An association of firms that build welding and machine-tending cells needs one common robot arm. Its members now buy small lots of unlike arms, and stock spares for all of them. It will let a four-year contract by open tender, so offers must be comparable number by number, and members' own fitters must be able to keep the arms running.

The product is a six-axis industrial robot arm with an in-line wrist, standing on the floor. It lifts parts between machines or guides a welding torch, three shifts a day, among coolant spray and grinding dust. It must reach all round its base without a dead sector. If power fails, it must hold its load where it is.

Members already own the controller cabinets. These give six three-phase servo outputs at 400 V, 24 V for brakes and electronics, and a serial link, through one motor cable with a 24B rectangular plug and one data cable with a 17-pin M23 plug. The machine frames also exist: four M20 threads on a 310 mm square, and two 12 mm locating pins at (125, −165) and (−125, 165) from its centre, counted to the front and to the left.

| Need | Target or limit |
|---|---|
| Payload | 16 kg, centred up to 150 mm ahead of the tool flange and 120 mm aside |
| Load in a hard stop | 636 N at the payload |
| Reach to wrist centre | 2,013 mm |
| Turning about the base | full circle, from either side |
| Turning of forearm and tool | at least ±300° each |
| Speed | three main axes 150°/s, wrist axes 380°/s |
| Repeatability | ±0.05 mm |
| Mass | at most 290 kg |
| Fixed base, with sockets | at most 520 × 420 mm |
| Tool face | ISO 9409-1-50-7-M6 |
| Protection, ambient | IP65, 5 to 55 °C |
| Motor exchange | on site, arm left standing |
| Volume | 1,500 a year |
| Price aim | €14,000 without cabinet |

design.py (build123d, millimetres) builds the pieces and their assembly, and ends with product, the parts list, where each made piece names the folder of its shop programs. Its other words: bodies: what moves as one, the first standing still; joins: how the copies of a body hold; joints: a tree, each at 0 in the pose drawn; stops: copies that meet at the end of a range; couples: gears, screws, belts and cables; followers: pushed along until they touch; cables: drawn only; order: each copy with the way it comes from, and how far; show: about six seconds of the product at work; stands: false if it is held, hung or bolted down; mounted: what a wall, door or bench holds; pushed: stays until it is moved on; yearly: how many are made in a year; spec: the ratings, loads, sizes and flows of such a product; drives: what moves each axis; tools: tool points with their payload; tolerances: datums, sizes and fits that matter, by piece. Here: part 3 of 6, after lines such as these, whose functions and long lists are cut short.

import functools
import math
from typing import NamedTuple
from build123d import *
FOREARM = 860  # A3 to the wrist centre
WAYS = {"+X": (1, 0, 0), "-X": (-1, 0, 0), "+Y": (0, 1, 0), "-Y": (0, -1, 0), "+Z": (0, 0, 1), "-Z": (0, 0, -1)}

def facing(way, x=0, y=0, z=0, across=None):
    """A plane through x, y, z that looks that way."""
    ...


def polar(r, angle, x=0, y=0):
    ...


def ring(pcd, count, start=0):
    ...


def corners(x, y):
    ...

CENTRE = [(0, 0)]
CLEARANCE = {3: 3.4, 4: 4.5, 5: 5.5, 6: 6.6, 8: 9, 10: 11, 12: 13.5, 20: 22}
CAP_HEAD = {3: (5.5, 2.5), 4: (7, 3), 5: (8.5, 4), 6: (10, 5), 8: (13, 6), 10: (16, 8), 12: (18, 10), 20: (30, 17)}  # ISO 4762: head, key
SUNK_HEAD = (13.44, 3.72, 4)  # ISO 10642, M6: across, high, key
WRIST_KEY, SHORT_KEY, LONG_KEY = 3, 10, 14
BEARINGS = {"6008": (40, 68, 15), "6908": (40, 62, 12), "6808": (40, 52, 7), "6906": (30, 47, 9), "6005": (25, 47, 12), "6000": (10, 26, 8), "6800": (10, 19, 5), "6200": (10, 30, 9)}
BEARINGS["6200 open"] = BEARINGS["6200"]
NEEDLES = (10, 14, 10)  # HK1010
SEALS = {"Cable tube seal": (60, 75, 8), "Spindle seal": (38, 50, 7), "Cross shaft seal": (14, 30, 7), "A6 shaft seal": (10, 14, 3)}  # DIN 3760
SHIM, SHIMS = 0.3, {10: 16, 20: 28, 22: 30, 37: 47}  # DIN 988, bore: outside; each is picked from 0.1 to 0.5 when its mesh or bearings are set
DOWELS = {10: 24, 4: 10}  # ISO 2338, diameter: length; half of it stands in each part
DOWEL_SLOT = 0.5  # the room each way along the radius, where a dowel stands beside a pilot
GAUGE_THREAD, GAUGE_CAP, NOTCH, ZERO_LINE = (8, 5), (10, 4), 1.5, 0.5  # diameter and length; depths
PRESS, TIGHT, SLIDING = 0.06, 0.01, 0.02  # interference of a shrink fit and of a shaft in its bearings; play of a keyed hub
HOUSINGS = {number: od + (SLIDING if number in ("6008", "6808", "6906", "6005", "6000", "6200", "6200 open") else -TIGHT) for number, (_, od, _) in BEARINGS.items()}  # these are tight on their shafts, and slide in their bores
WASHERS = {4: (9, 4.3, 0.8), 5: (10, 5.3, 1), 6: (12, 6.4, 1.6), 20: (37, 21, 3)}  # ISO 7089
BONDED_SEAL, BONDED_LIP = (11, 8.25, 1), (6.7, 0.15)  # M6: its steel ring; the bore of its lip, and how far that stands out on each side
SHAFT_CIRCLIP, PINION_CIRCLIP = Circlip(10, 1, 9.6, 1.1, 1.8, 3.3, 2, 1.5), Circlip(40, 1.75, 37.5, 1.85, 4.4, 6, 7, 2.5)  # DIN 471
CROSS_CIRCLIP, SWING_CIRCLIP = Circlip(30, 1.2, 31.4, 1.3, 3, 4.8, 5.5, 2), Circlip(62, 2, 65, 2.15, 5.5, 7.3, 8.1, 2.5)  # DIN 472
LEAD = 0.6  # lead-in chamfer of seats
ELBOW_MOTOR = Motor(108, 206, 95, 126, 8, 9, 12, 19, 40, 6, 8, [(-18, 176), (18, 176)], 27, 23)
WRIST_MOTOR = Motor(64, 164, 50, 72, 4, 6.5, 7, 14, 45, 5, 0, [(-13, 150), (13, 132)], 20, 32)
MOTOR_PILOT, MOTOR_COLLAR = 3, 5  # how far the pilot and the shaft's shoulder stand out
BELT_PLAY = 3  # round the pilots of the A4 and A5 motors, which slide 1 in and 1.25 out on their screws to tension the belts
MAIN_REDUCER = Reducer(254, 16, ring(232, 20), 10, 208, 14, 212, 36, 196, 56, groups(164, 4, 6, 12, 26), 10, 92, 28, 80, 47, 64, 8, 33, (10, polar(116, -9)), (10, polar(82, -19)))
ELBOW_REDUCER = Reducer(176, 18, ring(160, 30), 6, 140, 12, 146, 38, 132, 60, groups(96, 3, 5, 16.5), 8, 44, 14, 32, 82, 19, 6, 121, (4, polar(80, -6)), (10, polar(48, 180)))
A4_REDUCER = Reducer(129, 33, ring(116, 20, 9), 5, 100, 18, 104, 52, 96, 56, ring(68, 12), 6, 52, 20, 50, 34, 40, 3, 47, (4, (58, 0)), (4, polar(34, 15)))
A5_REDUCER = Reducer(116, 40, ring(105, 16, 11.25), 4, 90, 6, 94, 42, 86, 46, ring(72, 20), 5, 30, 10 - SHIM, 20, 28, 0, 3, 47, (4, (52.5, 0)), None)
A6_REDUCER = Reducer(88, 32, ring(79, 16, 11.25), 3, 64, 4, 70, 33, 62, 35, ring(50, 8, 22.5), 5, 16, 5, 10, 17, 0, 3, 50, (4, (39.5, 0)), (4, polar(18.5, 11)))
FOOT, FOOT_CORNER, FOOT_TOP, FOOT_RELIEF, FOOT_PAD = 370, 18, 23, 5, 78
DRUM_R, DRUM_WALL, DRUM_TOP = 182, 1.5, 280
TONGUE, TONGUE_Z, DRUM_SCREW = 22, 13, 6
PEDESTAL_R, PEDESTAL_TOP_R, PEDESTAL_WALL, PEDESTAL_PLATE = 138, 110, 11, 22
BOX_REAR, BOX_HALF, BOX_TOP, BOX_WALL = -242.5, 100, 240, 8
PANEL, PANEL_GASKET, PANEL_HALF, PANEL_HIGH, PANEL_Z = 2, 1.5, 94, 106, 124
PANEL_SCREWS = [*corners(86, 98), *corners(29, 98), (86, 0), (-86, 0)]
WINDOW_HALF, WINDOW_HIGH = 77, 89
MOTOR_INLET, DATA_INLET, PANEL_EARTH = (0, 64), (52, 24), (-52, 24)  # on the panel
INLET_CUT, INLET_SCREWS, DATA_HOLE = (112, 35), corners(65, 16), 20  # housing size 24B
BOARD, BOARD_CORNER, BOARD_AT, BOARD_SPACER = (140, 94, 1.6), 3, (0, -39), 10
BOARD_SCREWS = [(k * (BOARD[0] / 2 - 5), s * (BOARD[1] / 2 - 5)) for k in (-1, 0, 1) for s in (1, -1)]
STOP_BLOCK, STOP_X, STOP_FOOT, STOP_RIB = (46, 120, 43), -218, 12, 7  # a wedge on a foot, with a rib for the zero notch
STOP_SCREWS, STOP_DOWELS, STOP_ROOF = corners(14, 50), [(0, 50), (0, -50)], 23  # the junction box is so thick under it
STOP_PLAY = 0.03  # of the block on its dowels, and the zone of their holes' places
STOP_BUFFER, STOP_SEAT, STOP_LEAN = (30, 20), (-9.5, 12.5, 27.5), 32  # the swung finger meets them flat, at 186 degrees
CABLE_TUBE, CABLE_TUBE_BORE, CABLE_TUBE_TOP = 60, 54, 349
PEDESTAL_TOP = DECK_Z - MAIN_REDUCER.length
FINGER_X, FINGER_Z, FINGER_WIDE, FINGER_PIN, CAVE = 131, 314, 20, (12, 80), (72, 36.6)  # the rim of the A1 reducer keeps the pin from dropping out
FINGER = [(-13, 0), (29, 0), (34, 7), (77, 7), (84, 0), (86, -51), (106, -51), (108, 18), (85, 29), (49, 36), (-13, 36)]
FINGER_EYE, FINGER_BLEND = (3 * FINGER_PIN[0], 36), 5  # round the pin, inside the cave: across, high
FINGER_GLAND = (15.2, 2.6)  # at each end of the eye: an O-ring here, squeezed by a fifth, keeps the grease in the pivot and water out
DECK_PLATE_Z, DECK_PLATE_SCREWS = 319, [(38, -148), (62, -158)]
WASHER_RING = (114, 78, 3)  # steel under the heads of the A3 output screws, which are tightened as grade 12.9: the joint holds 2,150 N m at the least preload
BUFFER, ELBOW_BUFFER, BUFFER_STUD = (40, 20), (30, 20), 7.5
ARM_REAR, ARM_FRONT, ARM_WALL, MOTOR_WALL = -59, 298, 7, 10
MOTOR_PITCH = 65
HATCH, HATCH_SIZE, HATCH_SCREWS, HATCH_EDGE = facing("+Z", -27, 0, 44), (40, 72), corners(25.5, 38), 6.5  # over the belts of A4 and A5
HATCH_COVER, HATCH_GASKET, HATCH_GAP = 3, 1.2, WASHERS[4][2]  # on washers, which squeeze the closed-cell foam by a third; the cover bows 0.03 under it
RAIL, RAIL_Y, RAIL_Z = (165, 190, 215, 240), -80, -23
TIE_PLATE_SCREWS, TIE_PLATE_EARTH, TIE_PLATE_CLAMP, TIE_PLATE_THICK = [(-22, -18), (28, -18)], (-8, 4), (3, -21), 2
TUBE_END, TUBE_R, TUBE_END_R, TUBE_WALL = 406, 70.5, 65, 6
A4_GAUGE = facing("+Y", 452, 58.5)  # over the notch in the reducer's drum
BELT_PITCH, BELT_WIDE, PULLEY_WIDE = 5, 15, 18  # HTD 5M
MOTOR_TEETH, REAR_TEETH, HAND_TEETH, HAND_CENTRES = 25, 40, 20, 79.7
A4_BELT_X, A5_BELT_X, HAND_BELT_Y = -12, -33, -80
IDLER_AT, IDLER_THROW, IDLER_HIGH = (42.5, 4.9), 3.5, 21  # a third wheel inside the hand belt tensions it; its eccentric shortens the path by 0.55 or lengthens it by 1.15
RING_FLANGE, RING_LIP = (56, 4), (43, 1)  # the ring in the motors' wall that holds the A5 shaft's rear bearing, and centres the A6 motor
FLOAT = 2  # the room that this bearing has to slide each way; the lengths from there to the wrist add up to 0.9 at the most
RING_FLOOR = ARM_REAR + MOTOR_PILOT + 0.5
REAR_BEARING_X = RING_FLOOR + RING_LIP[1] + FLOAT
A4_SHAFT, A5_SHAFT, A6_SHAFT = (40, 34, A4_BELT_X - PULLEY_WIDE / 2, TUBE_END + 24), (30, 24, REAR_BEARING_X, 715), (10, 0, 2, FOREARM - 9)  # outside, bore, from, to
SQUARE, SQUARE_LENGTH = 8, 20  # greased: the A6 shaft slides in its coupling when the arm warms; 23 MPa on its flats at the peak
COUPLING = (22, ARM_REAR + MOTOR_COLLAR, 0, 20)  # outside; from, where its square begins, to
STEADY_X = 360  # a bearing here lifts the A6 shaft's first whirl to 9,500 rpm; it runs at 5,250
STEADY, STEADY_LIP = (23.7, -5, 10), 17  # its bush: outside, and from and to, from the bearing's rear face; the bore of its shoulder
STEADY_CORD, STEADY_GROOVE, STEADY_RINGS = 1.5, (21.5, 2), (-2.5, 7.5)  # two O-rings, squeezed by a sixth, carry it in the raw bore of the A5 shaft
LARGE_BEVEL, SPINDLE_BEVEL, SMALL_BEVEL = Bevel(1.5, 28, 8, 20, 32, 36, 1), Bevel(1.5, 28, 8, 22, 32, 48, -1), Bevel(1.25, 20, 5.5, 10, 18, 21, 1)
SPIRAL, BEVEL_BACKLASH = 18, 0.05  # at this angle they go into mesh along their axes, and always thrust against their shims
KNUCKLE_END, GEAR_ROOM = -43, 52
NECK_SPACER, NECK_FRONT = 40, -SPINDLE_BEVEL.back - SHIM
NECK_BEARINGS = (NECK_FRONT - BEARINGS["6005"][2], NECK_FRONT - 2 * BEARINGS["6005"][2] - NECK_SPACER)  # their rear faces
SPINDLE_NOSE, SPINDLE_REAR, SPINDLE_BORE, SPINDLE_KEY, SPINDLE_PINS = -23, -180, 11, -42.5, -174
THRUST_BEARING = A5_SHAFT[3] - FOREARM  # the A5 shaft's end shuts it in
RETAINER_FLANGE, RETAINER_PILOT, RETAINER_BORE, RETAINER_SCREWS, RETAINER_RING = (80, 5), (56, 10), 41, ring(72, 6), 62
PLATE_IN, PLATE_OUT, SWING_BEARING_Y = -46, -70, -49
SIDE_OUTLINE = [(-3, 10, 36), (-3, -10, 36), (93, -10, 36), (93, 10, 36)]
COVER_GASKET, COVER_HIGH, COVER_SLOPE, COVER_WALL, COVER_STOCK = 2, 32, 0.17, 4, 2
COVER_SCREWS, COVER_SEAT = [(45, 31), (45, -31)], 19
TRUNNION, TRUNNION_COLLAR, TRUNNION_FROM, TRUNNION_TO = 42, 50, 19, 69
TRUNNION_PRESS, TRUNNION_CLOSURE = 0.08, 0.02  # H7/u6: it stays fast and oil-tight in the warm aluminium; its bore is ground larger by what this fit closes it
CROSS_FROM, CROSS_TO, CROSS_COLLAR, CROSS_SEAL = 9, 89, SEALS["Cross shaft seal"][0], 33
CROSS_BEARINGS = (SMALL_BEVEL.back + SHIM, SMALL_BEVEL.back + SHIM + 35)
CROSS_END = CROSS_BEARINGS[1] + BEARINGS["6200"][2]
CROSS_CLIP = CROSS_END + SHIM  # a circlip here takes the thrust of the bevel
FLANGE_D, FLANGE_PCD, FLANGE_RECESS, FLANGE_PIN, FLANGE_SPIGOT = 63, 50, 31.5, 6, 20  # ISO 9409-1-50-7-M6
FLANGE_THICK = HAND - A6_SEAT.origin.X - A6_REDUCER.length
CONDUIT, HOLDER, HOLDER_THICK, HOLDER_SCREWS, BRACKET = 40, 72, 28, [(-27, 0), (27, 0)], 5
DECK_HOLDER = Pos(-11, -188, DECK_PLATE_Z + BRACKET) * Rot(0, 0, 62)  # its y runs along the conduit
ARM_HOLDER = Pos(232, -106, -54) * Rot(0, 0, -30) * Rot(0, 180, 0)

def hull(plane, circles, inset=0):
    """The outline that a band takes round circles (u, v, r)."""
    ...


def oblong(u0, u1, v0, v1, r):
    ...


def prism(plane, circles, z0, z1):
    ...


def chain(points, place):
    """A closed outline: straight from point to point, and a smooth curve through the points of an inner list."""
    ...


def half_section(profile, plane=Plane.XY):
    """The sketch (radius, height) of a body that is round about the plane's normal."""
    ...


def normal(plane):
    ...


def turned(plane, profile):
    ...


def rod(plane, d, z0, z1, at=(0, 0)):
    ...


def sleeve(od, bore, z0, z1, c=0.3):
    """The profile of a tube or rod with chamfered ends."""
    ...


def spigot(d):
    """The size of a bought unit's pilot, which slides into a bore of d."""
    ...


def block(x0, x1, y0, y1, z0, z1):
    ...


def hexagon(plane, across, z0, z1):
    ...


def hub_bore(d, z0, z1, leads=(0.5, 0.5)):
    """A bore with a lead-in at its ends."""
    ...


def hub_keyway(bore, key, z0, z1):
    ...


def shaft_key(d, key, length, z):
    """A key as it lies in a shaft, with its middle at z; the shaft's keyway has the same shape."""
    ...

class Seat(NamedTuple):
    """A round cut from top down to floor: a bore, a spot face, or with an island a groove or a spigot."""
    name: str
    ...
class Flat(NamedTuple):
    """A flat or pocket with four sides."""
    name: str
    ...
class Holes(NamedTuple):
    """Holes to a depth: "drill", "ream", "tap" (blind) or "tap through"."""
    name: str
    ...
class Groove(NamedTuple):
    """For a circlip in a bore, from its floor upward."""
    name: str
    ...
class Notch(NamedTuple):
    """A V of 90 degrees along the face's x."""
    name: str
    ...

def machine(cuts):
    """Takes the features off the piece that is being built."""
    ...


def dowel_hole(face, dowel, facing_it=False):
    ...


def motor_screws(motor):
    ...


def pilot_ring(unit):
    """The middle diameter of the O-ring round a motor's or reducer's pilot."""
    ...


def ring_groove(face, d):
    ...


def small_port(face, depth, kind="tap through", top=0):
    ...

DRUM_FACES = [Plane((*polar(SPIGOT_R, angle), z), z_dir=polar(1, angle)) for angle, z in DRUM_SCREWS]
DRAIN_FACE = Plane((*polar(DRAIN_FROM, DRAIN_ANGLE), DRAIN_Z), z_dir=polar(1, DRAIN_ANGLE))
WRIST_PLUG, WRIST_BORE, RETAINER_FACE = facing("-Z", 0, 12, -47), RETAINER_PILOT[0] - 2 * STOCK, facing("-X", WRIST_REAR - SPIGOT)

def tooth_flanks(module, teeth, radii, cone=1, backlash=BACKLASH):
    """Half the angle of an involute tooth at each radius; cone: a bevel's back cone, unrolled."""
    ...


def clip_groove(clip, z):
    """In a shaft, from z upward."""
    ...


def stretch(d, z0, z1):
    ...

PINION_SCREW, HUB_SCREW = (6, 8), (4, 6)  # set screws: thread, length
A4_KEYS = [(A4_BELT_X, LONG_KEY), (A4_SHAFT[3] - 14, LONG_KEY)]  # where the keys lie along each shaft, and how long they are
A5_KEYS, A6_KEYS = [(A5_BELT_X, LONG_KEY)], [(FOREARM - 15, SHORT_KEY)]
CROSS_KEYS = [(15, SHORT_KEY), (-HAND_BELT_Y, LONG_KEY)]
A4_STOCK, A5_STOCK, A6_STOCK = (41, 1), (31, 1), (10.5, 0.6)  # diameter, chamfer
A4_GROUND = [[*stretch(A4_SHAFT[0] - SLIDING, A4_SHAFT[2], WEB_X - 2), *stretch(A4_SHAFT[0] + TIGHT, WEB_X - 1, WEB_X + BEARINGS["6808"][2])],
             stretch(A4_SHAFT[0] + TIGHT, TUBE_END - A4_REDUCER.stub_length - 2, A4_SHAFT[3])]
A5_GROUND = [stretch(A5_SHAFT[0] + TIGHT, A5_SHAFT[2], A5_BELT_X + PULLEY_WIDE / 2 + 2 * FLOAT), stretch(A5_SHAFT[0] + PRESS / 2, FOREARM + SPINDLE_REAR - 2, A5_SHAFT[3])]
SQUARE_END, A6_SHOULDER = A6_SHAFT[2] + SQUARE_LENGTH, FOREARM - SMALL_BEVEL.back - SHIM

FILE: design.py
A6_SEATS = [(x, x + BEARINGS[number][2]) for number, x in (("6800", STEADY_X), ("6000", A5_SHAFT[3]))]
A6_CLIPS = [*((z, side) for a, b in A6_SEATS for z, side in ((a, -1), (b, 1))), (A6_SHOULDER, -1)]  # the face that each holds, and on which side of it it lies
A6_FREE, A6_TIGHT = A6_SHAFT[0] - SLIDING, A6_SHAFT[0] + TIGHT
A6_GROUND = [(A6_FREE / 2, A6_SHAFT[2]), *(p for a, b in A6_SEATS for p in ((A6_FREE / 2, a - 4), *stretch(A6_TIGHT, a - 3, b + 3), (A6_FREE / 2, b + 4))),
             (A6_FREE / 2, A6_SHOULDER), *stretch(A6_TIGHT, A6_SHOULDER + 1, A6_SHAFT[3])]
A6_GROOVES = [z - SHAFT_CIRCLIP.slot * (side < 0) for z, side in A6_CLIPS]


def pin_holes(d, z, depth):
    """For the two spring pins that lock the A5 shaft in its spindle, or the A4 shaft in its reducer's hub."""
    return [Holes("pin", facing(way, 0, s * d / 2, z), CENTRE, SPRING_PIN[0], depth, top=0.6) for way, s in (("+Y", 1), ("-Y", -1))]


SPRING_PIN = (4, 8)
A5_PIN_HOLES, SPINDLE_PIN_HOLES = pin_holes(A5_SHAFT[0], FOREARM + SPINDLE_PINS, 4), pin_holes(SEALS["Spindle seal"][0], SPINDLE_PINS, 5)
A4_PINS = -27  # from the reducer's seat
A4_PIN_HOLES, HUB_PIN_HOLES = pin_holes(A4_SHAFT[0], TUBE_END + A4_PINS, 4), pin_holes(A4_REDUCER.stub, A4_PINS, 6)
A5_MOUTH = Holes("lead-in", facing("+Z", z=A5_SHAFT[3]), CENTRE, A5_SHAFT[1], 1, sink=A5_SHAFT[1] + 0.8)  # for the O-rings of the steady


def keyed_shaft(stock, size, keys, ground, cuts=()):
    (d, c), (od, bore, z0, z1) = stock, size
    with BuildPart() as shaft:
        revolve(half_section([(bore / 2, z0), (d / 2 - c, z0), *stretch(d, z0 + c, z1 - c), (d / 2 - c, z1), (bore / 2, z1)]), Axis.Z)
        for profile in ground:
            revolve(half_section([*profile, (d, profile[-1][1]), (d, profile[0][1])]), Axis.Z, mode=Mode.SUBTRACT)
        add([shaft_key(od, WRIST_KEY, length, z) for z, length in keys], mode=Mode.SUBTRACT)
        machine(cuts)
    return shaft.part


def make_a4_shaft():
    return keyed_shaft(A4_STOCK, A4_SHAFT, A4_KEYS, A4_GROUND, A4_PIN_HOLES)


def make_a5_shaft():
    return keyed_shaft(A5_STOCK, A5_SHAFT, A5_KEYS, A5_GROUND, [*A5_PIN_HOLES, A5_MOUTH])


def square_flats(across):
    return [Flat("square", facing(way, z=SQUARE_END - 14, across="+Z").offset(across / 2), (28, 20), top=2, corner=5.5) for way in ("+X", "+Y", "-X", "-Y")]


def make_a6_shaft():
    with BuildPart() as shaft:
        add(keyed_shaft(A6_STOCK, A6_SHAFT, A6_KEYS, [A6_GROUND], square_flats(SQUARE - SLIDING)))
        add([clip_groove(SHAFT_CIRCLIP, z) for z in A6_GROOVES], mode=Mode.SUBTRACT)
    return shaft.part


COUPLING_RELIEF, COUPLING_FUNNEL = (19, 5), 13  # where the keyway runs out: diameter, width


def make_a6_coupling():
    """Keyed, and shrunk onto the A6 motor's shaft at 150 C."""
    od, rear, square, front = COUPLING
    bore, (relief, wide) = WRIST_MOTOR.shaft / 2, COUPLING_RELIEF
    with BuildPart() as coupling:
        revolve(half_section([(bore + LEAD, rear), (od / 2 - 0.3, rear), (od / 2, rear + 0.3), (od / 2, front - 1), (od / 2 - 1, front), (COUPLING_FUNNEL / 2, front), (SQUARE / 2, front - 2),
                              (SQUARE / 2, square), *stretch(relief, square, square - wide), (bore, square - wide), (bore, rear + LEAD)]), Axis.Z)
        with BuildSketch(Plane.XY.offset(square)):
            Rectangle(SQUARE, SQUARE)
        extrude(amount=front - square, mode=Mode.SUBTRACT)
        add(hub_keyway(WRIST_MOTOR.shaft, WRIST_MOTOR.key, rear, square - wide + 0.5), mode=Mode.SUBTRACT)
    return coupling.part


def spindle_outside():
    """From its nose back: the seats of the bevel and the two bearings, their shoulder, and the land of the seal."""
    nose, journal, head, shoulder = (SPINDLE_BEVEL.bore + TIGHT) / 2, (BEARINGS["6005"][0] + TIGHT) / 2, SEALS["Spindle seal"][0] / 2, NECK_BEARINGS[1]
    return [(nose - 0.5, SPINDLE_NOSE), (nose, SPINDLE_NOSE - 1), (nose, NECK_FRONT - 0.5), (journal - 0.5, NECK_FRONT - 0.5), (journal, NECK_FRONT - 1.5), (journal, shoulder),
            (15.5, shoulder), (15.5, shoulder - 2), (head - 1.5, shoulder - 2), (head, shoulder - 6), (head, SPINDLE_REAR + 0.5), (head - 0.5, SPINDLE_REAR)]


def spindle_bores():
    """Each from its mouth inward: for the A6 shaft's needles and seal; for the A5 shaft, the A6 shaft's thrust bearing and its circlip."""
    needles, floor = NEEDLES[1] / 2 - TIGHT / 2, SPINDLE_NOSE - NEEDLES[2] - SEALS["A6 shaft seal"][2]
    tube, seat = A5_SHAFT[0] / 2, THRUST_BEARING + BEARINGS["6000"][2]
    return ([(needles + LEAD, SPINDLE_NOSE), (needles, SPINDLE_NOSE - LEAD), (needles, floor), (SPINDLE_BORE / 2, floor)],
            [(tube + LEAD, SPINDLE_REAR), (tube, SPINDLE_REAR + LEAD), (tube, THRUST_BEARING), *stretch(HOUSINGS["6000"], THRUST_BEARING, seat), *stretch(22, seat, seat + 3), (SPINDLE_BORE / 2, seat + 3)])


def make_a5_spindle():
    front, rear = spindle_bores()
    with BuildPart() as spindle:
        revolve(half_section([*spindle_outside(), *rear, *front[::-1]]), Axis.Z)
        add(shaft_key(SPINDLE_BEVEL.bore, WRIST_KEY, SHORT_KEY, SPINDLE_KEY), mode=Mode.SUBTRACT)
        machine(SPINDLE_PIN_HOLES)
    return spindle.part


RETAINER_NOSE = NECK_BEARINGS[1] - SHIM - RETAINER_FACE.origin.X
RETAINER_HOLES = Holes("screws", facing("-Z", z=-RETAINER_FLANGE[1]), RETAINER_SCREWS, CLEARANCE[4], RETAINER_FLANGE[1] + 1)
RETAINER_SEAL = SEALS["Spindle seal"][2] + 1 - RETAINER_FLANGE[1]  # the floor of the seal's bore


def retainer_profile():
    """Its flange lies on the wrist body at z = 0, and its nose takes the thrust of the A5 and A6 bevels. The outside from the nose back, and the seal's bore."""
    bore, nose, pilot, rim, seal = RETAINER_BORE / 2, BEARINGS["6005"][1] / 2 - 0.1, spigot(RETAINER_PILOT[0]) / 2, RETAINER_FLANGE[0] / 2, SEALS["Spindle seal"][1] / 2
    step, back = RETAINER_PILOT[1], -RETAINER_FLANGE[1]
    return ([(nose - 0.5, RETAINER_NOSE), (nose, RETAINER_NOSE - 0.5), (nose, step), (pilot - 0.5, step), (pilot, step - 0.5), (pilot, 0), (rim, 0), (rim, back)],
            [(seal + LEAD, back), (seal, back + LEAD), (seal, RETAINER_SEAL), (bore, RETAINER_SEAL), (bore, RETAINER_NOSE)])


def make_bearing_retainer():
    with BuildPart() as retainer:
        revolve(half_section(sum(retainer_profile(), [])), Axis.Z)
        machine([RETAINER_HOLES])
    return retainer.part


REAR_BEARING_FRONT = REAR_BEARING_X + BEARINGS["6906"][2]
RING_FRONT = A5_BELT_X - PULLEY_WIDE / 2 - FLOAT


def bearing_ring_profile():
    """The outside from the front back, the motor's side of the bore, and the bearing's."""
    body, flange, pilot, lip, seat = spigot(WRIST_MOTOR.pilot + BELT_PLAY) / 2, RING_FLANGE[0] / 2, WRIST_MOTOR.pilot / 2, RING_LIP[0] / 2, HOUSINGS["6906"] / 2
    step, floor, stop = ARM_REAR + RING_FLANGE[1], RING_FLOOR, RING_FLOOR + RING_LIP[1]
    return ([(body - 0.5, RING_FRONT), (body, RING_FRONT - 0.5), (body, step), (flange, step), (flange, ARM_REAR)],
            [(pilot + 0.4, ARM_REAR), (pilot, ARM_REAR + 0.4), (pilot, floor), (lip, floor)], [(lip, stop), (seat, stop), (seat, RING_FRONT - 0.4), (seat + 0.4, RING_FRONT)])


def make_bearing_ring():
    with BuildPart() as holder:
        revolve(half_section(sum(bearing_ring_profile(), [])), Axis.Z)
    return holder.part


def steady_profile():
    """The outside from the front back, and the bore from the back. The A5 shaft is pushed over it from behind, against its shoulder."""
    (od, rear, front), seat = STEADY, HOUSINGS["6800"] / 2
    return ([(od / 2 - 0.4, front), (od / 2, front - 0.4), (od / 2, rear)],
            [(STEADY_LIP / 2, rear), (STEADY_LIP / 2, 0), (seat, 0), (seat, front - 0.5), (seat + 0.5, front)])


def make_steady_bush():
    floor, wide = STEADY_GROOVE
    with BuildPart() as bush:
        revolve(half_section(sum(steady_profile(), [])), Axis.Z)
        for z in STEADY_RINGS:
            revolve(half_section([*stretch(floor, z - wide / 2, z + wide / 2), *stretch(A5_SHAFT[1], z + wide / 2, z - wide / 2)]), Axis.Z, mode=Mode.SUBTRACT)
    return bush.part


def cross_shaft_profile():
    r, collar, first = (SMALL_BEVEL.bore + TIGHT) / 2, CROSS_COLLAR / 2, CROSS_BEARINGS[0] + BEARINGS["6200"][2]
    return [(0, CROSS_FROM), (r - 0.3, CROSS_FROM), (r, CROSS_FROM + 0.3), (r, first), (collar, first), (collar, CROSS_BEARINGS[1] - 1.5), (collar - 0.5, CROSS_BEARINGS[1]), (r, CROSS_BEARINGS[1]),
            (r, CROSS_TO - 0.3), (r - 0.3, CROSS_TO), (0, CROSS_TO)]


PULLEY_SEAT = stretch(SMALL_BEVEL.bore - SLIDING, CROSS_END, CROSS_TO)


def make_cross_shaft():
    with BuildPart() as shaft:
        revolve(half_section(cross_shaft_profile()), Axis.Z)
        revolve(half_section([*PULLEY_SEAT, (CROSS_COLLAR, CROSS_TO), (CROSS_COLLAR, CROSS_END)]), Axis.Z, mode=Mode.SUBTRACT)
        add([shaft_key(SMALL_BEVEL.bore, WRIST_KEY, length, z) for z, length in CROSS_KEYS], mode=Mode.SUBTRACT)
    return shaft.part


def trunnion_profile():
    """It is pressed in up to its collar. The outside from the nose to the collar, from there on, and the bore."""
    r, collar, seat, bore, lip = (TRUNNION + TRUNNION_PRESS) / 2, TRUNNION_COLLAR / 2, (BEARINGS["6908"][0] + TIGHT) / 2, (HOUSINGS["6200"] + TRUNNION_CLOSURE) / 2, 13.75
    return ([(r - 4.5, TRUNNION_FROM), (r - 0.2, TRUNNION_FROM + 6), (r, TRUNNION_FROM + 7.5), (r, -KNUCKLE_END), (collar, -KNUCKLE_END)],
            [(collar, -SWING_BEARING_Y - 0.5), (seat, -SWING_BEARING_Y - 0.5), (seat, TRUNNION_TO - 0.5), (seat - 0.5, TRUNNION_TO)],
            [(bore + 0.5, TRUNNION_TO), (bore, TRUNNION_TO - 0.5), (bore, CROSS_BEARINGS[0]), (lip, CROSS_BEARINGS[0]), (lip, TRUNNION_FROM)])


def make_trunnion():
    with BuildPart() as trunnion:
        revolve(half_section(sum(trunnion_profile(), [])), Axis.Z)
        machine([Groove("circlip", Plane.XY, CROSS_CIRCLIP, CROSS_CLIP)])
    return trunnion.part


CABLE_TUBE_FROM = PEDESTAL_TOP + 4 - PEDESTAL_PLATE


def make_cable_tube():
    with BuildPart() as tube:
        revolve(half_section(sleeve(CABLE_TUBE + PRESS, CABLE_TUBE_BORE, 0, CABLE_TUBE_TOP - CABLE_TUBE_FROM, 1)), Axis.Z)
    return tube.part


# ---- Tool flange: ISO 9409-1-50-7-M6, its back at z = 0
FLANGE_FACE = Plane.XY.offset(FLANGE_THICK)
FLANGE_PROFILE = [(0, -2.5), (FLANGE_SPIGOT / 2 - 0.5, -2.5), (FLANGE_SPIGOT / 2 - 0.02, -2), (FLANGE_SPIGOT / 2 - 0.02, 0), (FLANGE_D / 2, 0), (FLANGE_D / 2, FLANGE_THICK - 0.6),
                  (FLANGE_D / 2 - 0.6, FLANGE_THICK), (FLANGE_RECESS / 2 + 0.6, FLANGE_THICK), (FLANGE_RECESS / 2, FLANGE_THICK - 0.6), (FLANGE_RECESS / 2, FLANGE_THICK - 6), (0, FLANGE_THICK - 6)]
FLANGE_HEADS = 5.5

FLANGE_CUTS = [
    Seat("screw heads", FLANGE_FACE, 9.5, -FLANGE_HEADS, top=1, at=A6_REDUCER.output_screws),
    Holes("A6 output screws", FLANGE_FACE.offset(-FLANGE_HEADS), A6_REDUCER.output_screws, CLEARANCE[5], FLANGE_THICK - FLANGE_HEADS + 1),
    Holes("tool threads", FLANGE_FACE, ring(FLANGE_PCD, 8, 90)[1:], 6, FLANGE_THICK + 1, "tap through"),
    Holes("tool pin", FLANGE_FACE, ring(FLANGE_PCD, 8, 90)[:1], FLANGE_PIN, FLANGE_THICK + 1, "ream"),
    Notch("zero line", facing("+Y", 0, FLANGE_D / 2, FLANGE_THICK / 2, across="+Z"), FLANGE_THICK + 2, ZERO_LINE)]
FLANGE_DOWEL = dowel_hole(facing("-Z"), A6_REDUCER.output_dowel, True)


def make_tool_flange():
    with BuildPart() as flange:
        revolve(half_section(FLANGE_PROFILE), Axis.Z)
        machine([*FLANGE_CUTS, FLANGE_DOWEL])
    return flange.part


# ---- A1 stop
EYE_ENDS = [facing("-Z"), facing("+Z", z=FINGER_EYE[1])]
FINGER_CUTS = [Holes("pivot", EYE_ENDS[1], CENTRE, FINGER_PIN[0] + 0.5, FINGER_EYE[1] + 2, "ream"),
               *(Seat("O-ring seat", face, FINGER_GLAND[0], -FINGER_GLAND[1], top=0.5, fit=True) for face in EYE_ENDS)]
STOP_THREADS = [Holes("buffer", Plane((STOP_SEAT[0], s * STOP_SEAT[1], STOP_SEAT[2]), z_dir=polar(1, s * (90 - STOP_LEAN))), CENTRE, 8, BUFFER_STUD + 2, "tap") for s in (1, -1)]


def stop_shoulders(s, corner=10):
    """The two pockets on one side: along the wedge and along the rib. They share the round corner between these."""
    (nx, ny), y, top = polar(1, 90 - STOP_LEAN), STOP_RIB / 2 + corner, STOP_BLOCK[2] - STOP_FOOT + 0.5
    origin = (STOP_SEAT[0] + (corner - (y - STOP_SEAT[1]) * ny) / nx, s * y, STOP_FOOT)
    return [Flat(name, Plane(origin, x_dir=polar(1, s * turn), z_dir=WAYS["+Z"]), (w, h), top, [(side * (w / 2 - corner), s * (h / 2 - corner))], corner)
            for name, turn, side, w, h in (("beside the rib", 0, 1, 40, 70), ("beside the wedge", -STOP_LEAN, -1, 72, 56))]


STOP_CUTS = [*stop_shoulders(1), *stop_shoulders(-1),
             Holes("screws", Plane.XY.offset(STOP_FOOT), STOP_SCREWS, CLEARANCE[8], STOP_FOOT + 1), Holes("dowels", Plane.XY.offset(STOP_FOOT), STOP_DOWELS, 10 + STOP_PLAY, STOP_FOOT + 1, "ream"),
             Notch("A1 zero", Plane.XY.offset(STOP_BLOCK[2]), STOP_BLOCK[0] + 2)]


def rounded(points, radius):
    with BuildSketch() as outline:
        Polygon(*points, align=None)
        fillet(outline.vertices(), radius)
    return outline.sketch


def finger_body():
    with BuildPart() as body:
        extrude(Plane.XZ * rounded(FINGER, 5), FINGER_WIDE / 2, both=True)
        add(rod(Plane.XY, FINGER_EYE[0], 0, FINGER_EYE[1]))
        fillet(body.edges().filter_by(Axis.Z).filter_by_position(Axis.X, 0, FINGER_EYE[0] / 2), FINGER_BLEND)
    return body.part


def make_stop_finger():
    with BuildPart() as finger:
        add(finger_body())
        machine(FINGER_CUTS)
    return finger.part


def make_stop_block():
    with BuildPart() as stop:
        Box(*STOP_BLOCK, align=(Align.CENTER, Align.CENTER, Align.MIN))
        machine([*STOP_CUTS, *STOP_THREADS])
    return stop.part


# ---- Sheet
DRUM_SEAM, DRUM_NOTCH, DRAIN_HOLE = 0.5, 34.5, 12  # gap that is welded; half the angle of the cut-out for the junction box


def make_drum():
    inner = DRUM_R - DRUM_WALL
    fan = lambda a0, a1, z0, z1: Solid.extrude(Face(chain([(0, 0), polar(400, a0), polar(400, a1)], lambda p: Vector(*p, z0))), (0, 0, z1 - z0))
    tongue = math.degrees(TONGUE / 2 / inner)
    with BuildPart() as drum:
        revolve(half_section([(inner, FOOT_TOP), (DRUM_R, FOOT_TOP), (DRUM_R, DRUM_TOP), (inner, DRUM_TOP)]), Axis.Z)
        add((rod(Plane.XY, 2 * DRUM_R, TONGUE_Z, FOOT_TOP) - rod(Plane.XY, 2 * inner, 0, 50)) & fan(-tongue, tongue, 0, 50))
        add(fan(180 - DRUM_NOTCH, 180 + DRUM_NOTCH, 0, BOX_TOP + 3), mode=Mode.SUBTRACT)
        add(block(-200, -150, -DRUM_SEAM / 2, DRUM_SEAM / 2, 0, 300), mode=Mode.SUBTRACT)
        add([rod(DRAIN_FACE, DRAIN_HOLE, 0, DRUM_R), *(rod(face, CLEARANCE[DRUM_SCREW], -2, 4) for face in DRUM_FACES)], mode=Mode.SUBTRACT)
    return drum.part


def plate(circles, holes):
    """A flat outline round circles, with round holes [(diameter, points)]."""
    with BuildSketch() as flat:
        add(Face(hull(Plane.XY, circles)))
        for d, points in holes:
            with Locations(*points):
                Circle(d / 2, mode=Mode.SUBTRACT)
    return flat.sketch


def shifted(points, by):
    return [(u + by[0], v + by[1]) for u, v in points]


PANEL_OUTLINE = oblong(-PANEL_HALF, PANEL_HALF, -PANEL_HIGH, PANEL_HIGH, 6)


def panel_flat():
    holes = [(CLEARANCE[5], PANEL_SCREWS), (CLEARANCE[4], shifted(INLET_SCREWS, MOTOR_INLET)), (DATA_HOLE + 0.4, [DATA_INLET]), (CLEARANCE[6], [PANEL_EARTH]),
             (CLEARANCE[3], shifted(BOARD_SCREWS, BOARD_AT))]
    return plate(PANEL_OUTLINE, holes) - Face(hull(Plane.XY, shifted_circles(oblong(-INLET_CUT[0] / 2, INLET_CUT[0] / 2, -INLET_CUT[1] / 2, INLET_CUT[1] / 2, 3), MOTOR_INLET)))


def shifted_circles(circles, by):
    return [(u + by[0], v + by[1], r) for u, v, r in circles]


def panel_gasket_flat():
    return plate(PANEL_OUTLINE, [(WASHERS[5][0], PANEL_SCREWS)]) - Face(hull(Plane.XY, oblong(-WINDOW_HALF, WINDOW_HALF, -WINDOW_HIGH, WINDOW_HIGH, 12)))


def cover_gasket_flat():
    return plate([(u, v, r - 0.5) for u, v, r in SIDE_OUTLINE], [(WASHERS[6][0], COVER_SCREWS)]) - [
        Face(hull(Plane.XY, [(0, 0, 33)])), Face(hull(Plane.XY, [(0, 0, 22), (HAND_CENTRES + 10, 0, 22)])), Face(hull(Plane.XY, [(HAND_CENTRES + 10, 0, 33)]))]


HATCH_OUTLINE = [(*p, HATCH_EDGE) for p in HATCH_SCREWS]


def belt_cover_flat():
    return plate(HATCH_OUTLINE, [(CLEARANCE[4], HATCH_SCREWS)])


def belt_gasket_flat():
    w, h = (side / 2 for side in HATCH_SIZE)
    return plate(HATCH_OUTLINE, [(WASHERS[4][0], HATCH_SCREWS)]) - Face(hull(Plane.XY, oblong(-w, w, -h, h, HATCH_EDGE)))


DECK_HOLDER_SCREWS = [tuple((DECK_HOLDER * Pos(u, v)).position)[:2] for u, v in HOLDER_SCREWS]
ARM_HOLDER_SCREWS = [tuple((ARM_HOLDER * Pos(u, v)).position)[:2] for u, v in HOLDER_SCREWS]


def conduit_plate_flat():
    return plate([(*p, 13) for p in (*DECK_PLATE_SCREWS, *DECK_HOLDER_SCREWS)], [(CLEARANCE[8], DECK_PLATE_SCREWS)])


def tie_plate_flat():
    return plate([(-34, -27, 6), (38, -27, 6), (30, 14, 12), (0, 24, 8)], [(CLEARANCE[6], [*TIE_PLATE_SCREWS, TIE_PLATE_EARTH]), (CLEARANCE[8], [TIE_PLATE_CLAMP])])


def washer_ring_flat():
    return plate([(0, 0, WASHER_RING[0] / 2)], [(WASHER_RING[1], CENTRE), (CLEARANCE[8], ELBOW_REDUCER.output_screws)])


def sheet(flat, thickness, cuts=()):
    with BuildPart() as piece:
        extrude(flat, thickness)
        machine(cuts)
    return piece.part


CONDUIT_PLATE_THREADS = Holes("holder screws", Plane.XY.offset(BRACKET), DECK_HOLDER_SCREWS, 5, BRACKET + 1, "tap through")


def make_connector_panel():
    return sheet(panel_flat(), PANEL)


def make_panel_gasket():
    return sheet(panel_gasket_flat(), PANEL_GASKET)


def make_cover_gasket():
    return sheet(cover_gasket_flat(), COVER_GASKET)


def make_belt_cover():
    return sheet(belt_cover_flat(), HATCH_COVER)


def make_belt_gasket():
    return sheet(belt_gasket_flat(), HATCH_GASKET)


def make_conduit_plate():
    return sheet(conduit_plate_flat(), BRACKET, [CONDUIT_PLATE_THREADS])


def make_washer_ring():
    return sheet(washer_ring_flat(), WASHER_RING[2])


def make_tie_plate():
    return sheet(tie_plate_flat(), TIE_PLATE_THICK)


# The conduit bracket: a leg on the arm's rail, and a foot that is bent out from it
BRACKET_BEND, BRACKET_Z, BRACKET_LEG = 5, ARM_HOLDER.position.Z, (RAIL[0] - 10, RAIL[1] + 8, RAIL_Z + 10)  # inside radius; underside; from, to, top
BRACKET_HEEL = RAIL_Y - BRACKET - BRACKET_BEND
BRACKET_FOOT = [(BRACKET_LEG[0], BRACKET_HEEL), (BRACKET_LEG[0], -104), (250, -132), (266, -132), (266, -110), (220, -82), (BRACKET_LEG[1] + 4, -82),
                (BRACKET_LEG[1] + 4, BRACKET_HEEL - 4), (BRACKET_LEG[1], BRACKET_HEEL - 4), (BRACKET_LEG[1], BRACKET_HEEL)]
BRACKET_THREADS = Holes("holder screws", facing("-Z", z=BRACKET_Z), [(u, -v) for u, v in ARM_HOLDER_SCREWS], 5, BRACKET + 1, "tap through")


def make_conduit_bracket():
    x0, x1, top = BRACKET_LEG
    knee = facing("+X", x0, BRACKET_HEEL, BRACKET_Z + BRACKET + BRACKET_BEND)
    with BuildPart() as bracket:
        with BuildSketch(Plane.XY.offset(BRACKET_Z)):
            Polygon(*BRACKET_FOOT, align=None)
        extrude(amount=BRACKET, dir=(0, 0, 1))
        add((rod(knee, 2 * (BRACKET + BRACKET_BEND), 0, x1 - x0) - rod(knee, 2 * BRACKET_BEND, 0, x1 - x0)) & block(x0, x1, BRACKET_HEEL, 0, BRACKET_Z, knee.origin.Z))
        add(block(x0, x1, RAIL_Y - BRACKET, RAIL_Y, knee.origin.Z, top))
        add([rod(facing("-Y", x, RAIL_Y, RAIL_Z), CLEARANCE[6], -1, BRACKET + 1) for x in RAIL[:2]], mode=Mode.SUBTRACT)
        machine([BRACKET_THREADS])
    return bracket.part


def make_resolver_board():
    return sheet(plate(oblong(-BOARD[0] / 2, BOARD[0] / 2, -BOARD[1] / 2, BOARD[1] / 2, BOARD_CORNER), [(3.2, BOARD_SCREWS)]), BOARD[2])


# ---- Bought: reducers. z = 0 seats on the housing, the output looks up
OUTPUT_WALL, GAP = 16, 0.2
A6_PILOT = Holes("pilot", None, CENTRE, FLANGE_SPIGOT, 3)  # for the tool flange
# The outputs of A5 and A6 shut oil rooms: an anvil pin reaches the input's back through a port, which a taper plug with sealant closes once the bevel is on
ANVIL_PORTS = {name: small_port(facing("+Z", z=unit.length - recess), OUTPUT_WALL - recess) for name, unit, recess in (("A5", A5_REDUCER, 0), ("A6", A6_REDUCER, A6_PILOT.depth))}
PLUG_SUNK = 2  # so far under the port's mouth, clear of the cheek or flange that covers it


def carrier(unit, grown=0):
    """The output carrier with the races of its main bearings."""
    r = spigot(unit.output) / 2
    waist, race, z0, z1 = 0.41 * unit.pilot + grown, 0.455 * unit.pilot + grown, -unit.pilot_length, unit.drum_length - 12
    return turned(Plane.XY, [(0, z0), (race, z0), (race, z0 + 6 + grown), (waist, z0 + 10 + grown), (waist, z1 - 4 - grown), (r + grown, z1 - grown),
                             (r + grown, unit.length - 0.5), (r - 0.5, unit.length), (0, unit.length)])


def eccentrics(unit, grown=0):
    """The cams of the input shaft with their rollers."""
    return rod(Plane.XY, 1.25 * unit.core + grown, 2 - grown, 14 + grown)


def output_threads(unit):
    return Holes("output", Plane.XY.offset(unit.length), unit.output_screws, unit.output_screw, 2 * unit.output_screw + 1, "tap")


def dowel_seat(face, dowel, depth, facing_it=False):
    """A slot along the radius: the pilot centres the unit, and the dowel only clocks it."""
    (u, v), = dowel_hole(face, dowel, facing_it).at
    run = DOWEL_SLOT / math.hypot(u, v)
    return prism(face, [(k * u, k * v, (dowel[0] + SLIDING) / 2) for k in (1 - run, 1 + run)], -depth, 0)


CASE_MARKS = {  # what the gauges of A4 and A5 feel, and the line that the flange's is set to
    "A4": [Notch("A4 zero", facing("+X", A4_REDUCER.drum / 2, 0, A4_GAUGE.origin.X - TUBE_END, across="+Z"), 12)],
    "A5": [Notch("A5 zero", facing("+Z", -53, 0, A5_REDUCER.flange), 12)], "A6": [Notch("A6 zero", facing("+Z", 0, 40, A6_REDUCER.flange, across="+Y"), 10, ZERO_LINE)]}


def make_reducer_case(unit, marks=()):
    """The wrist's cases, which have marks, are stacked from three rings."""
    r, pilot, drum = unit.od / 2, spigot(unit.pilot) / 2, unit.drum / 2
    with BuildPart() as case:
        revolve(half_section([(0, -unit.pilot_length), (pilot - 0.6, -unit.pilot_length), (pilot, 0.6 - unit.pilot_length), (pilot, 0), (r - 0.5, 0), (r, 0.5), (r, unit.flange - 0.8),
                              (r - 0.8, unit.flange), (drum, unit.flange), (drum, unit.drum_length - 0.5), (drum - 0.5, unit.drum_length), (0, unit.drum_length)]), Axis.Z)
        add(carrier(unit, GAP), mode=Mode.SUBTRACT)
        machine([Holes("case", Plane.XY.offset(unit.flange), unit.case_screws, CLEARANCE[unit.case_screw], unit.flange), ring_groove(facing("-Z"), pilot_ring(unit)), *marks])
        add(dowel_seat(facing("-Z"), unit.case_dowel, MAIN_REDUCER.flange, True), mode=Mode.SUBTRACT)
        for z in (0.35 * unit.flange, 0.65 * unit.flange) if marks else ():
            revolve(half_section([(r - 0.4, z), (r + 0.4, z + 0.8), (r + 0.4, z - 0.8)]), Axis.Z, mode=Mode.SUBTRACT)
        if unit is A4_REDUCER:  # its grease plug
            add(turned(facing("-Y", 0, -r, 5), sleeve(6, 0, -1, 2)))
    return case.part


def anvil_bore(unit):
    """In a hollow unit's output: through it the input's back stands on an anvil while its wheel or shaft is pressed home."""
    return Holes("bore", None, CENTRE, unit.core + GAP, OUTPUT_WALL)


def make_reducer_output(unit, cuts):
    with BuildPart() as output:
        add(carrier(unit))
        add([rod(Plane.XY, unit.core + GAP, -unit.pilot_length, unit.length - OUTPUT_WALL + GAP), eccentrics(unit, GAP)], mode=Mode.SUBTRACT)
        machine([output_threads(unit), *(cut._replace(face=cut.face or Plane.XY.offset(unit.length)) for cut in cuts)])
        if unit.output_dowel:
            add(dowel_seat(Plane.XY.offset(unit.length), unit.output_dowel, DOWELS[unit.output_dowel[0]] / 2 + 1), mode=Mode.SUBTRACT)
    return output.part


def make_reducer_input(unit, bore_depth=0, key_at=None, through=0, pins=()):
    """With key_at it carries a gear on a key, which in the wrist goes in after the shim; else a keyed shaft plugs into it."""
    end, r = -unit.stub_length, (unit.stub + (PRESS if unit is MAIN_REDUCER else TIGHT)) / 2
    with BuildPart() as shaft:
        revolve(half_section([(0, end), (r - 0.4, end), (r, end + 0.4), (r, -unit.shoulder), (unit.core / 2, -unit.shoulder), (unit.core / 2, unit.length - OUTPUT_WALL), (0, unit.length - OUTPUT_WALL)]), Axis.Z)
        add(eccentrics(unit))
        if unit.bore:
            add(hub_bore(unit.bore, end, end + bore_depth, (LEAD, 0)), mode=Mode.SUBTRACT)
        if through:
            add(rod(Plane.XY, through, end, unit.length), mode=Mode.SUBTRACT)
        if key_at is None:
            add(hub_keyway(unit.bore, unit.key, end, end + bore_depth), mode=Mode.SUBTRACT)
        else:
            add(shaft_key(unit.stub, unit.key, max(2 * unit.key, SHORT_KEY), key_at), mode=Mode.ADD if unit is MAIN_REDUCER else Mode.SUBTRACT)
        machine(pins)
    return shaft.part


# ---- Bought: servo motors. z = 0 is the flange, the shaft points down, the plugs stand on +x
def motor_rooms(motor):
    """Diameter, from and to of the rotor, the brake and the resolver."""
    return [(round(d * motor.size), round(z0 * motor.length), round(z1 * motor.length)) for d, z0, z1 in ((0.52, 0.12, 0.62), (0.7, 0.68, 0.82), (0.45, 0.86, 0.95))]


def socket_threads(motor):
    return Holes("sockets", facing("+X", motor.size / 2), motor.sockets, 16 if motor.plug > 24 else 12, 8, "tap through", 1.5)


def make_motor_stator(motor):
    half, relief = motor.size / 2, CAP_HEAD[motor.screw][0] / 2 + 0.035 * motor.size
    with BuildPart() as stator:
        with BuildSketch():
            Rectangle(motor.size, motor.size)
            RegularPolygon(motor.pcd / 2 + 0.085 * motor.size, 4, major_radius=False, mode=Mode.INTERSECT)
        extrude(amount=motor.length)
        chamfer(stator.edges().group_by(Axis.Z)[-1], 0.04 * motor.size)
        for u, v in motor_screws(motor):  # room for the screws and their key
            add(prism(Plane.XY, [(u, v, relief), (1.6 * u, v, relief), (u, 1.6 * v, relief)], motor.flange, motor.length), mode=Mode.SUBTRACT)
        for z in (motor.flange + 0.06 * motor.length, 0.64 * motor.length, 0.84 * motor.length):  # joints of the end shields
            add(block(-half, half, -half, half, z, z + 1) - block(0.8 - half, half - 0.8, 0.8 - half, half - 0.8, z, z + 1), mode=Mode.SUBTRACT)
        head, seat = round(0.056 * motor.size), motor.length - round(0.08 * motor.size)
        for u, v in corners(0.26 * motor.size, half - head):  # screws of the rear cover, in their notches
            add(prism(Plane.XY, [(u, v, 0.7 * head), (u, 1.3 * v, 0.7 * head)], seat, motor.length), mode=Mode.SUBTRACT)
            add(rod(Plane.XY, head, seat, seat + 0.6 * head, (u, v)))
            add(hexagon(facing("+Z", u, v, seat), 0.45 * head, 0.2 * head, head), mode=Mode.SUBTRACT)
        if motor is ELBOW_MOTOR:  # the round lid over its resolver
            revolve(half_section(sleeve(0.66 * motor.size, 0, motor.length - 2, motor.length + motor.cap / 2, 1.5)), Axis.Z)
        revolve(half_section(sleeve(spigot(motor.pilot), 0, -MOTOR_PILOT, 1, 0.5)), Axis.Z)
        if motor.cap:
            revolve(half_section(sleeve(0.32 * motor.size, 0, motor.length - 2, motor.length + motor.cap, 1.5)), Axis.Z)
            add(block(-11, 11, -1, 1, motor.length + motor.cap - 2, motor.length + motor.cap), mode=Mode.SUBTRACT)
        add(rod(Plane.XY, motor.shaft + 6 + GAP, -MOTOR_PILOT, motor_rooms(motor)[2][2]), mode=Mode.SUBTRACT)
        add([rod(Plane.XY, d + 2 * (k == 0), z0 - (k == 0), z1 + (k == 0)) for k, (d, z0, z1) in enumerate(motor_rooms(motor))], mode=Mode.SUBTRACT)
        machine([Holes("flange", Plane.XY.offset(motor.flange), motor_screws(motor), motor.hole, motor.flange), socket_threads(motor), ring_groove(facing("-Z"), pilot_ring(motor))])
    return stator.part


def make_motor_rotor(motor, keys, fit=TIGHT):
    (d, z0, z1), _, (_, _, end) = motor_rooms(motor)
    with BuildPart() as rotor:
        add(rod(Plane.XY, motor.shaft + 6, -MOTOR_COLLAR, end - 1))
        add(rod(Plane.XY, d, z0, z1))
        revolve(half_section(sleeve(motor.shaft + fit, 0, -motor.shaft_length, 0, 0.5)), Axis.Z)
        add(shaft_key(motor.shaft, motor.key, keys, keys / 2 + 2 - motor.shaft_length))
    return rotor.part


def make_motor_ring(motor, room):
    """The brake (room 1) or the resolver (room 2) round the rotor's shaft."""
    d, z0, z1 = motor_rooms(motor)[room]
    return turned(Plane.XY, sleeve(d, motor.shaft + 7, z0, z1, 1))


def plug_thread(motor, male):
    d, x = round(0.85 * motor.plug), 1.5 * motor.plug
    return {"male": male, "d": d, "pitch": 1, "from": [x, 0, motor.rise], "to": [x + 9, 0, motor.rise]}


def make_angle_socket(motor):
    """Stands on z = 0 and looks along x."""
    d, axis = motor.plug, facing("+X", z=motor.rise)
    with BuildPart() as socket:
        add(rod(Plane.XY, socket_threads(motor).d, -7, 0))
        add(rod(Plane.XY, d, 0, 3))
        add(rod(Plane.XY, d - 4, 3, motor.rise))
        revolve(half_section(sleeve(d - 1, 0, -d / 2, 1.5 * d, 0.12 * d), axis), normal(axis))
        add(rod(axis, plug_thread(motor, True)["d"], 1.5 * d - 4, 1.5 * d + 9))
    return socket.part


def make_motor_plug(motor):
    d, r, x = motor.plug, motor.plug / 2, 1.5 * motor.plug
    with BuildPart() as plug:
        add(turned(facing("+X", z=motor.rise), [(0, x), (r, x), (r, x + 0.6 * d), (r - 1.5, x + 0.6 * d), (r - 1.5, x + 0.7 * d), (r - 0.5, x + 0.7 * d), (r - 0.5, x + 1.6 * d),
                                                (r - 2, x + 1.6 * d), (r - 2, x + 1.7 * d), (r - 1, x + 1.7 * d), (r - 1, x + 2.1 * d), (r - 3, x + 2.2 * d), (0, x + 2.2 * d)]))
        add(rod(facing("+X", z=motor.rise), plug_thread(motor, False)["d"], x, x + 9), mode=Mode.SUBTRACT)
    return plug.part


# ---- Bought: bevels, pulleys, belts and bearings
def make_bevel(gear):
    """One of a spiral mitre pair: the apex is the origin, the back looks up."""
    m, r, s = gear.module, gear.module * gear.teeth / 2, math.sqrt(0.5)
    heights = (-1.25 * m, -0.45 * m, 0.25 * m, m)
    half = tooth_flanks(m, gear.teeth, [r / s + h for h in heights], 1 / s, BEVEL_BACKLASH)
    flank = [*zip(heights, half), (1.2 * m, half[-1] / 2)]
    gap = [*flank[::-1], *((h, 360 / gear.teeth - a) for h, a in flank)]
    toe, root, tip = 1 - gear.face * s / r, 1.6 * m * s, m * s

    def section(size):
        twist = gear.hand * math.degrees(math.tan(math.radians(SPIRAL)) / s * math.log(size))
        return Wire.make_polygon([(*polar(size * (r + h * s), a + twist), size * (r - h * s)) for h, a in gap])

    cut = Solid.make_loft([section(size) for size in (toe - 0.06, (toe + 1) / 2, 1.06)], ruled=True)
    with BuildPart() as bevel:
        revolve(half_section([(0, toe * (r + root)), (toe * (r - root), toe * (r + root)), (toe * (r + tip), toe * (r - tip)), (r + tip, r - tip), (r - root, r + root),
                              *stretch(gear.hub, r + root, gear.back), (0, gear.back)]), Axis.Z)
        with PolarLocations(0, gear.teeth):
            add(cut, mode=Mode.SUBTRACT)
        add([hub_bore(gear.bore, 0, gear.back, (0, 0.5)), hub_keyway(gear.bore, WRIST_KEY, 0, gear.back)], mode=Mode.SUBTRACT)
    return bevel.part


BELT_LAND, BELT_TOOTH, BELT_BACK = 0.57, 2.06, 1.2  # HTD 5M, from the pitch line


def pitch_radius(teeth):
    return teeth * BELT_PITCH / math.tau


class Pulley(NamedTuple):
    teeth: int
    bore: float
    key: int = WRIST_KEY
    flanged: bool = True
    hub: tuple = (0, 0)  # diameter, length

    def thread(self):
        """For its set screw: in a hub that has room for it, or else in the floor of a groove."""
        roomy = self.hub[1] >= 10
        r = self.hub[0] / 2 if roomy else pitch_radius(self.teeth) - BELT_LAND - BELT_TOOTH - 0.15
        return Holes("set screw", facing("-X", -r, 0, (5 - PULLEY_WIDE / 2 - self.hub[1]) * roomy), CENTRE, HUB_SCREW[0], r - self.bore / 2 + 0.3, "tap through", top=3)


def motor_pulley(x):
    """It has no flanges, and slides into its belt; it is shrunk on at 150 C, and its hub stands on the shaft's shoulder."""
    return Pulley(MOTOR_TEETH, WRIST_MOTOR.shaft, WRIST_MOTOR.key, False, (26, x - PULLEY_WIDE / 2 - ARM_REAR - MOTOR_COLLAR))


PULLEYS = {
    "Motor pulley": motor_pulley(A5_BELT_X), "Long motor pulley": motor_pulley(A4_BELT_X), "A4 pulley": Pulley(REAR_TEETH, A4_SHAFT[0]),
    "A5 pulley": Pulley(REAR_TEETH, A5_SHAFT[0] + TIGHT + SLIDING, hub=(35, A5_BELT_X - PULLEY_WIDE / 2 - REAR_BEARING_FRONT)),  # bore F7: it slides over the bearing's seat
    "Hand pulley": Pulley(HAND_TEETH, SMALL_BEVEL.bore, hub=(16, -HAND_BELT_Y - PULLEY_WIDE / 2 - CROSS_END))}


def toothed_rim(teeth, z0, z1):
    r = pitch_radius(teeth)
    groove = [(-1.8, BELT_LAND + 0.02), (-1.1, BELT_LAND + BELT_TOOTH + 0.15), (1.1, BELT_LAND + BELT_TOOTH + 0.15), (1.8, BELT_LAND + 0.02)]
    outline = [polar(r - depth, 360 * k / teeth + math.degrees(s / r)) for k in range(teeth) for s, depth in groove]
    return Solid.extrude(Face(chain(outline, lambda p: Vector(*p, z0))), (0, 0, z1 - z0))


def make_pulley(name):
    teeth, bore, key, flanged, (boss_d, hub) = PULLEYS[name]
    half = PULLEY_WIDE / 2
    with BuildPart() as pulley:
        add(toothed_rim(teeth, -half, half))
        if flanged:
            add([rod(Plane.XY, round(2 * pitch_radius(teeth) + 2), z, z + 1) for z in (half - 1, -half)])
        if hub:
            add(rod(Plane.XY, boss_d, -half - hub, -half))
        add([hub_bore(bore, -half - hub, half, (0.3, 0.3)), hub_keyway(bore, key, -half - hub, half)], mode=Mode.SUBTRACT)
        machine([PULLEYS[name].thread()])
    return pulley.part


REAR_WHEELS, HAND_WHEELS = [(0, 0, REAR_TEETH), (MOTOR_PITCH, 0, MOTOR_TEETH)], [(0, 0, HAND_TEETH), (HAND_CENTRES, 0, HAND_TEETH), (*IDLER_AT, HAND_TEETH)]

def make_belt(wheels):
    """Round wheels (u, v, teeth); one of its teeth lies on the far side of the first, which is at the origin."""
    circles = [(u, v, pitch_radius(teeth)) for u, v, teeth in wheels]
    line = hull(Plane.XY, circles)
    count, start = round(line.length / BELT_PITCH), line.param_at_point((-circles[0][2], 0, 0))

    def at(k, s, depth):
        t = (start + k / count + s / line.length) % 1
        return tuple(line @ t + Vector(0, 0, depth).cross(line % t))[:2]

    tooth = [(-1.5, BELT_LAND), (-0.85, BELT_LAND + BELT_TOOTH), (0.85, BELT_LAND + BELT_TOOTH), (1.5, BELT_LAND)]
    with BuildPart() as belt:
        with BuildSketch():
            add(Face(hull(Plane.XY, circles, -BELT_BACK)))
            Polygon(*[at(k, s, depth) for k in range(count) for s, depth in tooth], align=None, mode=Mode.SUBTRACT)
        extrude(amount=BELT_WIDE / 2, both=True)
    return belt.part


IDLER_PIN, IDLER_ROLL = 15, (2, 18)


def make_idler_bush():
    """Turned by its hexagon about the screw at the origin, it swings the wheel against the belt's teeth."""
    centre = Plane.XY.shift_origin((IDLER_THROW, 0, 0))
    with BuildPart() as bush:
        add([rod(centre, IDLER_PIN + 3, 0, IDLER_ROLL[0] - 0.1), rod(centre, IDLER_PIN, 0, IDLER_HIGH), hexagon(centre, 17, IDLER_ROLL[1] + 0.1, IDLER_HIGH)])
        add(rod(Plane.XY, CLEARANCE[4], 0, IDLER_HIGH), mode=Mode.SUBTRACT)
    return bush.part


def make_idler_roller():
    """In one with its two ball bearings."""
    return toothed_rim(HAND_TEETH, *IDLER_ROLL) - rod(Plane.XY, IDLER_PIN + 0.05, *IDLER_ROLL)


def raceway(number, play=0):
    """The groove that the balls run in, with straight flanks."""
    bore, od, wide = BEARINGS[number]
    r, deep = bore / 2 + 0.16 * (od - bore) + play, 0.06 * (od - bore)
    return [(r, 0.25 * wide), (r - deep, 0.4 * wide), (r - deep, 0.6 * wide), (r, 0.75 * wide)]


def make_inner_ring(number):
    bore, od, wide = BEARINGS[number]
    profile = sleeve(bore + 0.32 * (od - bore), bore, 0, wide, 0.2)
    return turned(Plane.XY, profile[:3] + raceway(number) + profile[3:])


def make_outer_ring(number):
    """In one with the balls and the cage or seals, which stand back from the faces."""
    bore, od, wide = BEARINGS[number]
    inner, rim, r = bore / 2 + 0.16 * (od - bore) + 0.05, od / 2 - 0.13 * (od - bore), od / 2
    return turned(Plane.XY, [(inner, 0.3), (rim, 0.3), (rim, 0), (r - 0.2, 0), (r, 0.2), (r, wide - 0.2), (r - 0.2, wide), (rim, wide), (rim, wide - 0.3), (inner, wide - 0.3), *raceway(number, 0.05)[::-1]])


# ---- Bought: small parts
@functools.cache
def make_cap_screw(m, length):
    head, key = CAP_HEAD[m]
    with BuildPart() as screw:
        revolve(half_section([(0, -length), (0.42 * m, -length), (m / 2, 0.08 * m - length), (m / 2, 0), (head / 2, 0), (head / 2, 0.9 * m), (head / 2 - 0.1 * m, m), (0, m)]), Axis.Z)
        add(hexagon(Plane.XY, key, 0.45 * m, m), mode=Mode.SUBTRACT)
    return screw.part


def make_button_screw(m, length):
    head, high, key = {4: (7.6, 2.2, 2.5), 6: (10.5, 3.3, 4)}[m]  # ISO 7380
    with BuildPart() as screw:
        revolve(half_section([(0, -length), (0.42 * m, -length), (m / 2, 0.08 * m - length), (m / 2, 0), (head / 2, 0), [(head / 2, 0.15 * high), (0.4 * head, 0.6 * high), (0.23 * head, high)], (0, high)]), Axis.Z)
        add(hexagon(Plane.XY, key, 0.4 * high, high), mode=Mode.SUBTRACT)
    return screw.part


def make_sunk_screw(m, length):
    head, high, key = SUNK_HEAD
    with BuildPart() as screw:
        revolve(half_section([(0, -length), (0.42 * m, -length), (m / 2, 0.08 * m - length), (m / 2, -high), (head / 2, 0), (0, 0)]), Axis.Z)
        add(hexagon(Plane.XY, key, -0.6 * high, 0), mode=Mode.SUBTRACT)
    return screw.part


def make_set_screw(m, length):
    with BuildPart() as screw:
        revolve(half_section([(0, -length), (0.4 * m, -length), (m / 2, 0.1 * m - length), (m / 2, 0), (0, 0)]), Axis.Z)
        add(hexagon(Plane.XY, m / 2, -0.4 * length, 0), mode=Mode.SUBTRACT)
    return screw.part


def make_washer(od, bore, thick):
    return turned(Plane.XY, sleeve(od, bore, 0, thick, 0.1))


def make_bonded_lip():
    (_, web, thick), (bore, proud) = BONDED_SEAL, BONDED_LIP
    inner, outer = bore / 2, web / 2
    lower = [(inner, 0.3 * thick), (inner + 0.2, -proud), (inner + 0.4, -proud), (outer, 0)]
    return turned(Plane.XY, lower + [(r, thick - z) for r, z in lower[::-1]])


def make_shim(bore):
    return turned(Plane.XY, [*stretch(bore + 0.05, 0, SHIM), *stretch(SHIMS[bore] - 0.05, SHIM, 0)])


def make_dowel(d, length):
    return turned(Plane.XY, sleeve(d, 0, 0, length, 0.1 * d))


def make_spring_pin():
    d, length = SPRING_PIN
    return turned(Plane.XY, sleeve(d, 0.6 * d, -length, 0)) - block(0, d, -0.2, 0.2, -length, 0)


def make_shaft_circlip(size):
    _, thick, groove, _, band, lug, gap, eye = size
    r, across = groove / 2, gap / 2 + eye
    with BuildPart() as clip:
        with BuildSketch():
            with Locations((0, 0.2 * band)):
                Circle(r + 0.8 * band)
            with Locations((0, -r)):
                Rectangle(gap + 2 * lug, 2 * lug)
            Circle(r + lug, mode=Mode.INTERSECT)
            Circle(r, mode=Mode.SUBTRACT)
            Rectangle(gap, groove, align=(Align.CENTER, Align.MAX), mode=Mode.SUBTRACT)
            with Locations(*(polar(r + lug / 2, s * math.degrees(math.asin(across / (r + lug / 2))) - 90) for s in (1, -1))):
                Circle(eye / 2, mode=Mode.SUBTRACT)
        extrude(amount=thick)
    return clip.part


def make_bore_circlip(size):
    _, thick, groove, _, band, lug, gap, eye = size
    r, across = groove / 2, gap / 2 + eye
    with BuildPart() as clip:
        with BuildSketch():
            Circle(r)
            with Locations((0, -0.2 * band)):
                Circle(r - 0.8 * band, mode=Mode.SUBTRACT)
            with Locations((0, -r)):
                Rectangle(gap + 4 * eye, 2 * (lug + 0.5))
            Circle(r, mode=Mode.INTERSECT)
            Rectangle(gap, groove, align=(Align.CENTER, Align.MAX), mode=Mode.SUBTRACT)
            with Locations(*(polar(r - lug / 2, s * math.degrees(math.asin(across / (r - lug / 2))) - 90) for s in (1, -1))):
                Circle(eye / 2, mode=Mode.SUBTRACT)
        extrude(amount=thick)
    return clip.part
